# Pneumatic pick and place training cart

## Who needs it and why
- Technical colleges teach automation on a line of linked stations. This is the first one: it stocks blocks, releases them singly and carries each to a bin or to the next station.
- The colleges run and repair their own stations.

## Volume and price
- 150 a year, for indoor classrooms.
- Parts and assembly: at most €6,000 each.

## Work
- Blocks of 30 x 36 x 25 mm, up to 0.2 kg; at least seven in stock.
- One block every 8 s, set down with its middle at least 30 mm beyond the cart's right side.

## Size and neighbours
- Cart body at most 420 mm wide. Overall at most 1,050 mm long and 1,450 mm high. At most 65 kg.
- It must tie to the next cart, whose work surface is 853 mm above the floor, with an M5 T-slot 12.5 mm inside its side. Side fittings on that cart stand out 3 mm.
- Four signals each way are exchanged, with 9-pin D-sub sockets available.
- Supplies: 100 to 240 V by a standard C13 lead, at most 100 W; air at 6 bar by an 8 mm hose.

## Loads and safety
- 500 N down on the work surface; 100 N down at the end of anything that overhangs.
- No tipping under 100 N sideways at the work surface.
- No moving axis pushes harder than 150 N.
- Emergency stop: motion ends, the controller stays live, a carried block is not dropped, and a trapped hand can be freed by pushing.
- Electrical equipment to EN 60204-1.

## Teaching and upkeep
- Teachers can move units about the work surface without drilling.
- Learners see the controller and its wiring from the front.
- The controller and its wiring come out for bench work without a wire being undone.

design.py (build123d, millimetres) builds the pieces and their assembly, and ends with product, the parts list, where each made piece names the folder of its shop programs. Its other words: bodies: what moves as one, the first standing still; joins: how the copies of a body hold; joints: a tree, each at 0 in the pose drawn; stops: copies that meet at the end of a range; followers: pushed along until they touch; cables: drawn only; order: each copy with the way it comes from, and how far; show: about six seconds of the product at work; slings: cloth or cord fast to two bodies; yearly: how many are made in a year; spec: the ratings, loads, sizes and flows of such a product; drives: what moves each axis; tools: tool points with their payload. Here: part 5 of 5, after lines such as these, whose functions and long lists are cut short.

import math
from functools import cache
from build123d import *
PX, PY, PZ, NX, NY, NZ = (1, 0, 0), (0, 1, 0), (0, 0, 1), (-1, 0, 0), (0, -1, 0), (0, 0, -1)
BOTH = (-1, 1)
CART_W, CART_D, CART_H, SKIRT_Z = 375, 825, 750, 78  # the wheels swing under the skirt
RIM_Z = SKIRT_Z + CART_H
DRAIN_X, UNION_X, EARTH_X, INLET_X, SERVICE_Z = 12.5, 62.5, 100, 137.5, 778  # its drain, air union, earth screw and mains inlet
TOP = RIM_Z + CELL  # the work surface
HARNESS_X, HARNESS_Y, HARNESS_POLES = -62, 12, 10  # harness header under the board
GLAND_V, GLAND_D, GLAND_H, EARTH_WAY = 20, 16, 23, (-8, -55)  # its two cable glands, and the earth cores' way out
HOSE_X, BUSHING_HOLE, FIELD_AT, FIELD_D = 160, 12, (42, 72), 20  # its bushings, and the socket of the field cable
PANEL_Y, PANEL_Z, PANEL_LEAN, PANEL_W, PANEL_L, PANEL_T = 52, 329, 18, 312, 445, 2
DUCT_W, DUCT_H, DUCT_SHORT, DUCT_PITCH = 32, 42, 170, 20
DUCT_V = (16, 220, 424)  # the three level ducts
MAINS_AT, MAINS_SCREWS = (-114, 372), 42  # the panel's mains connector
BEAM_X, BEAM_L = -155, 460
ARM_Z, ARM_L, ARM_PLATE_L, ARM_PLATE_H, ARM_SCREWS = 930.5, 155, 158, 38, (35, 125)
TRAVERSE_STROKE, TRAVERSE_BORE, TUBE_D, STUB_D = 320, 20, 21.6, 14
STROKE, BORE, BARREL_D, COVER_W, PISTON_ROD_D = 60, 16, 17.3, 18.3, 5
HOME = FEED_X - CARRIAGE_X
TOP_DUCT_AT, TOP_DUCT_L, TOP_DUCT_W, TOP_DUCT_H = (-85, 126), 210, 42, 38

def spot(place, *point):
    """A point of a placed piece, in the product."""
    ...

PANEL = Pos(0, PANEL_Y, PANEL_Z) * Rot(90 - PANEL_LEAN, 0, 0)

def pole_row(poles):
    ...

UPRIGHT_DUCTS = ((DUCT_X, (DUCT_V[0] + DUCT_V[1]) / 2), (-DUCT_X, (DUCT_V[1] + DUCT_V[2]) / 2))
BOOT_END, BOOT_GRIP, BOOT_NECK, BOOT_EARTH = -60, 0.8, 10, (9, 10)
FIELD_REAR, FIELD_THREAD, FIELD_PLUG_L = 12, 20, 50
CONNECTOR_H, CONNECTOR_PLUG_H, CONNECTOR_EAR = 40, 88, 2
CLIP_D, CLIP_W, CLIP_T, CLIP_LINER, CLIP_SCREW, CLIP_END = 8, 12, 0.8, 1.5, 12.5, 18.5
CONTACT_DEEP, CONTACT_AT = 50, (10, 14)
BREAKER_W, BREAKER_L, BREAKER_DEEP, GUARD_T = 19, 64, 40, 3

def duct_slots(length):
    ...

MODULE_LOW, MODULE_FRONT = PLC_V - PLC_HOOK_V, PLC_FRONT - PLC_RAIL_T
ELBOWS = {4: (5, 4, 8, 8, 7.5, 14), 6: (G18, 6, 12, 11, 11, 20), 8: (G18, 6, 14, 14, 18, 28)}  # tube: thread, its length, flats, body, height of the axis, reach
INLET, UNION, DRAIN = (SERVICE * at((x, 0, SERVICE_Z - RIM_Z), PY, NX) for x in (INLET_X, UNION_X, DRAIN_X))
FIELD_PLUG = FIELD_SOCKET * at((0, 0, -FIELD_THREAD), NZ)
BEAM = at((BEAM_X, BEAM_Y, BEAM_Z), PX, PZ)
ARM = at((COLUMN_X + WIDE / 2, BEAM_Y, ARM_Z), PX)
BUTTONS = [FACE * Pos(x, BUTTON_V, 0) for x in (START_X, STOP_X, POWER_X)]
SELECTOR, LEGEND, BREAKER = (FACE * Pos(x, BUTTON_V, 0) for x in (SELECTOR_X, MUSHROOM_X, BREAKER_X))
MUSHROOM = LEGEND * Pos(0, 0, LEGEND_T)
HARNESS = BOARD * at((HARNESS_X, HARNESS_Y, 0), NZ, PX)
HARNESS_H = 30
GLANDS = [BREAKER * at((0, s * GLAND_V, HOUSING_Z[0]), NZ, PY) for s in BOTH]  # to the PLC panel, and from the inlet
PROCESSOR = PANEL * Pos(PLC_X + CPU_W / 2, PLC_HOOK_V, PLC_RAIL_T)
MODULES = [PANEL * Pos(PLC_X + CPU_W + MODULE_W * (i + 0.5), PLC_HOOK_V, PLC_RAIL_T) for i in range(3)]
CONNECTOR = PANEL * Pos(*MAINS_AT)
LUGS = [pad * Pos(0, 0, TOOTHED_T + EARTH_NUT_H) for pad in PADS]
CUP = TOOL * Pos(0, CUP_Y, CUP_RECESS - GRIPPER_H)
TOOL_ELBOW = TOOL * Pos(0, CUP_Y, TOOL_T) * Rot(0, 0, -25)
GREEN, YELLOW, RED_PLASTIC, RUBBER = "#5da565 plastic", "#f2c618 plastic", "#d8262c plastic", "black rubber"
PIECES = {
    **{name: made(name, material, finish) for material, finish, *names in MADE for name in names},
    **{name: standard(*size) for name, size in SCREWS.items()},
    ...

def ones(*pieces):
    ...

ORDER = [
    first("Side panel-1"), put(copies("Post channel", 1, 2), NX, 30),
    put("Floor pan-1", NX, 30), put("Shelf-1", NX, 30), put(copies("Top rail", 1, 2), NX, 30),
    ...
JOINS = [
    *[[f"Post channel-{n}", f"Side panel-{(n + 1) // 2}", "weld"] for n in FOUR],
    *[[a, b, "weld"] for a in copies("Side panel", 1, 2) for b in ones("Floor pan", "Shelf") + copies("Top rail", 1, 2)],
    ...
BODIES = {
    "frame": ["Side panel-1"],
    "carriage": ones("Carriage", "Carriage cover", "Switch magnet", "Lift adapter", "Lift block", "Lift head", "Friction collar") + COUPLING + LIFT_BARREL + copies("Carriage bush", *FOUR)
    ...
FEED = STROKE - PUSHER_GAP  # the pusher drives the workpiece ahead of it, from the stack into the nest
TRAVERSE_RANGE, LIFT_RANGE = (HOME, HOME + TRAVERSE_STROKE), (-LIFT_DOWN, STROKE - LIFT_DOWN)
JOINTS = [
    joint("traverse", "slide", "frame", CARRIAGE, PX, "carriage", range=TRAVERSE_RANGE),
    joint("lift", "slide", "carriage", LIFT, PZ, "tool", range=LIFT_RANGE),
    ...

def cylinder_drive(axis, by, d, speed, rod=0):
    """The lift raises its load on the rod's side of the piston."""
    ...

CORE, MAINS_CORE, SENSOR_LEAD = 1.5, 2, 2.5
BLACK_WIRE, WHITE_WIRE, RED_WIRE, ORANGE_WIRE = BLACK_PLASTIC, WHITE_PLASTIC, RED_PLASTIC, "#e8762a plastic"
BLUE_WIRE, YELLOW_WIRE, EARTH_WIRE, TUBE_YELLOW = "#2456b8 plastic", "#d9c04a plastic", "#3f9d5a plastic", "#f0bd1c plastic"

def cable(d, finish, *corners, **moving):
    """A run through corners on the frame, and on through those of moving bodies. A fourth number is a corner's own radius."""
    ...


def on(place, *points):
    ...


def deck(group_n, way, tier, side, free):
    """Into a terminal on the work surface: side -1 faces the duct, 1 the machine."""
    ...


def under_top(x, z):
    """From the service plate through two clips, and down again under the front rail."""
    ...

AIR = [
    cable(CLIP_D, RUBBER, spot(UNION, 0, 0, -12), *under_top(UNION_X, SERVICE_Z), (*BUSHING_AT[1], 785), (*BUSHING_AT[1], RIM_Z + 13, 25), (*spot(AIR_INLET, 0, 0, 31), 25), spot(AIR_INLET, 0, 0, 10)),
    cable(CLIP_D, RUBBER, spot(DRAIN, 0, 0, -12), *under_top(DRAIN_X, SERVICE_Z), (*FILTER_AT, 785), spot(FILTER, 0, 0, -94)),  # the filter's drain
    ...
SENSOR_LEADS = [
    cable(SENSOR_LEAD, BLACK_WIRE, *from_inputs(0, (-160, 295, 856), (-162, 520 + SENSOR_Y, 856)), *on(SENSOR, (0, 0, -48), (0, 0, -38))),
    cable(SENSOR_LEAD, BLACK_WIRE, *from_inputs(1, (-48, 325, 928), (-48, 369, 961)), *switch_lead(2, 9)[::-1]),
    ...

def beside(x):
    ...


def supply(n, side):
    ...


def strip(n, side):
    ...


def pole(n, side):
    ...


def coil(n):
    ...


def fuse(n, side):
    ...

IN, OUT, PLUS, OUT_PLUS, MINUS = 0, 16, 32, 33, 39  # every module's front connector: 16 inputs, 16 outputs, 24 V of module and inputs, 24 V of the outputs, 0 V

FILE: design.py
def plc(n, pin):
    """0 is the processor; the modules serve the inputs, the valves and the link."""
    unit, x, w = ([PROCESSOR] + MODULES)[n], 2.2 * (pin % 8 - 3.5), MODULE_FRONT - 8 - 3 * (pin // 8)
    return 0, 1, beside(spot(unit, 0, 0, 0)[0]), on(unit, (x, MODULE_LOW + 5, w), (x, MODULE_LOW - 8, w))


def overhead(*corners):
    """From the console, down into the top duct."""
    return 2, 1, beside(max(-130, min(130, corners[-1][0]))), list(corners)


def contact(n, block, end, free=14):
    return on([*BUTTONS, SELECTOR, MUSHROOM][n], *[(block * CONTACT_AT[0], end * CONTACT_AT[1], -CONTACT_DEEP - z) for z in (-2, free)])


def breaker(n, end):
    return on(BREAKER, *[(9 * n - 4.5, end * 20, -BREAKER_DEEP - z) for z in (-2, 6)])


def gland_mouth(n, free):
    """From the sheath's end, inside the switch housing, to the first corner."""
    return on(GLANDS[n], (0, 0, -9), (0, 0, GLAND_H + free))


def inlet(x, y, free):
    return on(INLET, (x, y, -32), (x, y, -32 - free))


def lug(n, free=12):
    return on(LUGS[n], (8, 0, 2), (14 + free, 0, 2))


def harness(n):
    return on(HARNESS, *[(pole_row(HARNESS_POLES)[n], -6 - y, HARNESS_H - 11) for y in (-2, 14)])


def lane(n):
    """A core's place in the ducts: its shift sideways, and its height."""
    return 2.2 * (n % 3 - 1), 10 + 2 * (n // 3 % 13)


def into_duct(terminal, shift, w):
    duct, side, slot, corners = terminal
    clear = DUCT_W / 2 + (16 if (duct, side) == (2, 1) else 7)
    return corners + on(PANEL, (slot + shift, DUCT_V[duct] + side * clear, w), (slot + shift, DUCT_V[duct] + shift, w))


def ducted(n, d, finish, a, b):
    """From one terminal through the ducts to another: the upright ones join the level ones at alternate ends."""
    (a, b), (shift, w) = sorted((a, b), key=lambda t: t[0]), lane(n)
    turns = [(UPRIGHT_DUCTS[i][0] + shift, DUCT_V[j] + shift, w) for i in range(a[0], b[0]) for j in (i, i + 1)]
    return cable(d, finish, *into_duct(a, shift, w), *on(PANEL, *turns), *into_duct(b, shift, w)[::-1])


def from_connector(n, finish, terminal):
    """From the panel's mains connector down the left duct."""
    shift, w = lane(n)
    left = UPRIGHT_DUCTS[1][0] + shift
    corners = on(PANEL, (MAINS_AT[0] - 4, MAINS_AT[1] + shift, w), (left, MAINS_AT[1] + shift, w), (left, DUCT_V[1] + shift, w))
    return cable(MAINS_CORE, finish, *corners, *into_duct(terminal, shift, w)[::-1])


FIELD_LEFT = -PANEL_W / 2 - 11  # the field cable runs up beside the panel
FIELD_SHEATH = spot(PANEL, FIELD_LEFT, 50, DUCT_H / 2)


def field_core(n, finish, terminal, group_n, way, tier):
    """Its two open ends: along the lowest duct into the field cable, and from the socket through the duct on the work surface to a terminal."""
    (shift, w), corners = lane(n), deck(group_n, way, tier, -1, 14)
    down = [(UPRIGHT_DUCTS[0][0] + shift, DUCT_V[j] + shift, w) for j in (1, 0)] * terminal[0]
    z, near = TOP + w, TOP_DUCT_AT[0] + duct_slots(TOP_DUCT_L)[0]
    leave = near + DUCT_PITCH * round((corners[0][0] - near) / DUCT_PITCH - 0.8 * (group_n == 0)) + shift
    rise = [(leave, 156, TOP + 38 + 4 * tier)] if abs(leave - corners[0][0]) > 3 else []
    x, y = FIELD_AT[0] + shift, FIELD_AT[1] + 15 - w
    return [cable(CORE, finish, *into_duct(terminal, shift, w), *on(PANEL, *down, (FIELD_LEFT + shift, DUCT_V[0] + shift, w)), FIELD_SHEATH),
            cable(CORE, finish, (x, y, RIM_Z + 5), (x, y, z), (x - 10, TOP_DUCT_AT[1] + shift, z), (leave, TOP_DUCT_AT[1] + shift, z), (leave, 156, z), *rise, *corners[::-1])]


START, STOP, POWER, CYCLE, PANIC = range(5)
SHEATH_REAR = spot(INLET, 0, 0, BOOT_END + 4)  # the cores of sheathed cables are drawn only outside the sheath
# Ways 0 to 4 of the terminal strip carry 24 V, 5 to 9 its return, and 10 and 11 earth
PANEL_WIRES = [
    (MAINS_CORE, EARTH_WIRE, strip(10, -1), supply(2, -1)),
    (MAINS_CORE, EARTH_WIRE, strip(10, 1), (2, -1, 140, lug(1, 6))),
    (CORE, EARTH_WIRE, strip(9, 1), strip(11, 1)),
    *[(CORE, RED_WIRE, supply(n, 1), fuse(n, 1)) for n in (0, 1)],
    (CORE, BLUE_WIRE, supply(2, 1), strip(5, 1)),
    (CORE, BLUE_WIRE, fuse(0, -1), strip(1, 1)),
    (CORE, YELLOW_WIRE, fuse(1, -1), pole(0, 1)),
    (CORE, YELLOW_WIRE, pole(0, -1), plc(2, OUT_PLUS)),
    (CORE, BLUE_WIRE, strip(4, 1), plc(3, OUT_PLUS)),
    *[(CORE, BLUE_WIRE, strip(way + unit, -1), plc(unit, pin)) for way, pin in ((0, PLUS), (5, MINUS)) for unit in range(4)],
    (CORE, RED_WIRE, strip(0, 1), overhead(*contact(PANIC, -1, 1))),
    (CORE, YELLOW_WIRE, overhead(*contact(POWER, 1, 1)), coil(0)),
    (CORE, BLUE_WIRE, coil(1), strip(6, 1)),
    (CORE, YELLOW_WIRE, overhead(*contact(POWER, 1, -1)), pole(1, 1)),
    (CORE, YELLOW_WIRE, pole(1, -1), coil(0)),
    (CORE, YELLOW_WIRE, strip(3, 1), pole(2, 1)),
    (CORE, ORANGE_WIRE, pole(2, -1), plc(1, IN + 12)),
    *[(CORE, ORANGE_WIRE, overhead(*contact(n, block, -1)), plc(1, IN + 8 + i)) for i, (n, block) in enumerate(((START, 1), (STOP, -1), (CYCLE, -1), (CYCLE, 1)))],
    *[(CORE, finish, overhead(*harness(n)), strip(way, 1)) for n, way, finish in ((0, 2, RED_WIRE), (1, 7, BLUE_WIRE))],
    *[(CORE, ORANGE_WIRE, overhead(*harness(2 + n)), plc(3, (IN, OUT)[n // 4] + n % 4)) for n in range(8)],
]
FIELD_CORES = [
    *[(RED_WIRE, plc(2, OUT + n), 2, n, 2) for n in range(8)],
    *[((BLACK_WIRE, WHITE_WIRE, BLACK_WIRE)[n % 3], plc(1, IN + n), 0, n, 2) for n in range(8)],
    (BLACK_WIRE, strip(9, -1), 2, 4, 0), (RED_WIRE, strip(4, -1), 2, 4, 1),
]
MAINS = [
    cable(CLIP_D, RUBBER, SHEATH_REAR, *under_top(INLET_X, SERVICE_Z), *gland_mouth(1, 18)[::-1]),
    cable(CLIP_D, RUBBER, *gland_mouth(0, 32), (40, 66, 720), (-60, 50, 700), *on(CONNECTOR, (0, 0, CONNECTOR_PLUG_H + 32), (0, 0, CONNECTOR_PLUG_H - 18))),
    *[cable(MAINS_CORE, finish, *inlet(x, y, 5), SHEATH_REAR) for finish, x, y in ((BLACK_WIRE, -7, 3), (WHITE_WIRE, 7, 3), (EARTH_WIRE, 0, 7))],
    *[cable(MAINS_CORE, finish, *breaker(n, end), gland_mouth(i, 0)[0]) for i, end in enumerate(BOTH) for n, finish in enumerate((BLACK_WIRE, WHITE_WIRE))],
    *[cable(MAINS_CORE, EARTH_WIRE, gland_mouth(i, 0)[0], *on(BREAKER, *way, (-7, EARTH_WAY[0] + end, EARTH_WAY[1]), (-22, EARTH_WAY[0] + end, EARTH_WAY[1]), (-22, 10, -35)), *lug(2, 22)[::-1])
      for i, (end, way) in enumerate(((-1.1, [(0, -18, -55)]), (1.1, [(0, 20, -55), (-7, 8, -55)])))],
    cable(MAINS_CORE, EARTH_WIRE, *inlet(0, 7, 5), *on(INLET, (*BOOT_EARTH, BOOT_END + 8), (*BOOT_EARTH, BOOT_END - 12)), (EARTH_X + 8, 760, 750), *lug(0, 14)[::-1]),
    cable(MAINS_CORE, EARTH_WIRE, *lug(0, 12), (EARTH_X, 785, 750), (EARTH_X, 770, 540), (EARTH_X, 805, 540), *lug(3, 25)[::-1]),  # its slack lets the rear panel be set down
    *[from_connector(n, *core) for n, core in enumerate(((BLACK_WIRE, supply(0, -1)), (WHITE_WIRE, supply(1, -1)), (EARTH_WIRE, strip(11, -1))))],
]
WIRES = [
    *[ducted(n, *wire) for n, wire in enumerate(PANEL_WIRES, 3)],
    *[cable(CORE, RED_WIRE, *contact(*a, free), *contact(*b, free)[::-1]) for a, b, free in (
        ((PANIC, -1, -1), (POWER, 1, -1), 9), ((PANIC, -1, 1), (CYCLE, 1, 1), 20), ((CYCLE, 1, 1), (CYCLE, -1, 1), 9), ((CYCLE, -1, 1), (STOP, -1, 1), 12), ((STOP, -1, 1), (START, 1, 1), 9))],
    cable(CLIP_D, RUBBER, FIELD_SHEATH, *on(PANEL, (FIELD_LEFT, 330, DUCT_H / 2), (FIELD_LEFT, 410, 66)), *on(FIELD_PLUG, (0, 0, FIELD_PLUG_L + 30), (0, 0, FIELD_PLUG_L - 25))),
    *[run for n, core in enumerate(FIELD_CORES) for run in field_core(n, *core)],
]
CABLES = AIR + SENSOR_LEADS + MAINS + WIRES

product = {
    "name": "Pneumatic pick-and-place feeding station on a training cart",
    "yearly": 150,
    "pieces": PIECES,
    "bodies": BODIES,
    "joins": JOINS,
    "joints": JOINTS,
    "stops": [{"joint": "traverse", "at": TRAVERSE_RANGE[0], "between": ones("Carriage", "Short stop collar")},
              {"joint": "traverse", "at": TRAVERSE_RANGE[1], "between": ones("Carriage cover", "Long stop collar")},
              *[{"joint": "lift", "at": end, "between": ones("Lift piston rod", "Lift cylinder barrel")} for end in LIFT_RANGE],
              *[{"joint": "feeder", "at": end, "between": ones("Feeder piston rod", "Feeder cylinder barrel")} for end in (0, STROKE)]],
    "followers": [{"joint": "left absorber", "between": ["Shock absorber plunger-1", "Carriage-1"], "toward": 1},
                  {"joint": "right absorber", "between": ["Shock absorber plunger-2", "Carriage cover-1"], "toward": 1}],
    "slings": [["Cable chain-1", "frame", "carriage"]],  # the chain rolls on its trough, and never comes taut
    "drives": [cylinder_drive("traverse", ("Traverse cylinder tube", "Traverse piston"), TRAVERSE_BORE, 300),
               cylinder_drive("lift", ("Lift cylinder barrel", "Lift piston rod"), BORE, 150, PISTON_ROD_D),
               cylinder_drive("feeder", ("Feeder cylinder barrel", "Feeder piston rod"), BORE, 150)],
    "tools": [{"on": "Suction cup-1", "at": spot(CUP, 0, 0, -12), "payload_kg": 0.2}],
    # Mains 100-240 V, 1.2 A: inlet with fuse and boot, a sheathed cable in two clips, the two-pole main switch in its housing with two glands,
    #   a sheathed lead with a touch-proof plug to the PLC panel, and cores in the ducts to the covered terminals of the power supply.
    # Earth: from the inlet to cart and rear panel, by the cable to the console, and by the plug and the terminal strip to supply, PLC panel and the 24 V return.
    # Mains cores are 0.75 mm2 and the others 0.25; all are insulated for 300 V, so that they may share the ducts (EN 60204-1, 13.1.3).
    # 24 V, 4 A from the supply, in two fused branches of 2 A:
    #   control, 1.1 A: processor, the three modules and the link's outputs, eight sensors, console buttons, link board and the contactor's coil;
    #   drives, 0.4 A: through the contactor to the outputs of module 2, 0.5 A each, which work eight valve coils of 1 W.
    # The emergency stop lies in the coil's circuit and drops the contactor; the output-power button pulls it in, and it holds itself.
    # Module 1, inputs 0 to 7: six reed switches, the vacuum switch and the magazine sensor, by their leads and the first terminal group;
    #   8 to 12: start, stop, selector and the contactor's state. Module 2, outputs 0 to 7: two coils each of feeder, lift, traverse and vacuum,
    #   by the third terminal group. Module 3, inputs and outputs 0 to 3: the link. An 18-core field cable joins the panel to the work surface.
    # The PLC panel is wired on the bench. It comes free by its mains plug, field plug, harness plug and the five clip-on contact holders.
    # The link board's three plugs and two sockets take the leads of the neighbouring stations, and are empty while the cart stands alone.
    # Air, 4 bar: rear union, hose, lock-out valve, filter regulator, manifold. Three valves feed the cylinders through meter-out flow controls;
    #   the fourth feeds the second regulator and the ejector, and its spare port is plugged. The filter drains by a tube to the second rear union.
    # A cylinder is driven only while one of its coils is live. When the contactor drops, the three 5/3 valves spring to their centres:
    #   feeder and lift are vented on both sides, and start no stroke; the traverse gets the same pressure on its two equal faces, so that
    #   its 126 N fall to 0, it stops within about 20 mm, and a hand can push it back. The vacuum valve stays as it is, so no part is dropped.
    "cables": CABLES,
    "order": ORDER,
    "show": [{"move": {"lift": LIFT_RANGE[1], "traverse": HOME}, "seconds": 0.5},
             {"move": {"feeder": STROKE, "workpiece": FEED}, "seconds": 0.6},
             {"move": {"lift": LIFT_RANGE[0]}, "seconds": 0.5},
             {"move": {"feeder": 0}, "seconds": 0.5},
             {"move": {"lift": LIFT_RANGE[1]}, "seconds": 0.5},
             {"move": {"traverse": TRAVERSE_RANGE[1]}, "seconds": 1.3},
             {"move": {"lift": LIFT_RANGE[0]}, "seconds": 0.5},
             {"move": {"lift": LIFT_RANGE[1]}, "seconds": 0.5},
             {"move": {"traverse": 0}, "seconds": 1.3}],
    "spec": {"grams": 63000, "volts": 230, "watts": 100,
             "loads": [{"on": "Top profile-3", "newtons": 500, "way": NZ, "at": (0, CART_D / 2, TOP)},
                       {"on": "Side arm-1", "newtons": 100, "way": NZ, "at": spot(ARM, 0, 0, ARM_L)},
                       {"on": "Beam-1", "newtons": 100, "way": NZ, "at": spot(BEAM, 0, 0, BEAM_L)}],
             "flows": [{"of": "air", "bar": 0.8, "in": spot(CUP, 0, 0, -9), "out": spot(TOOL_ELBOW, 10, 0, ELBOWS[4][4]), "bore": 2}]},
}
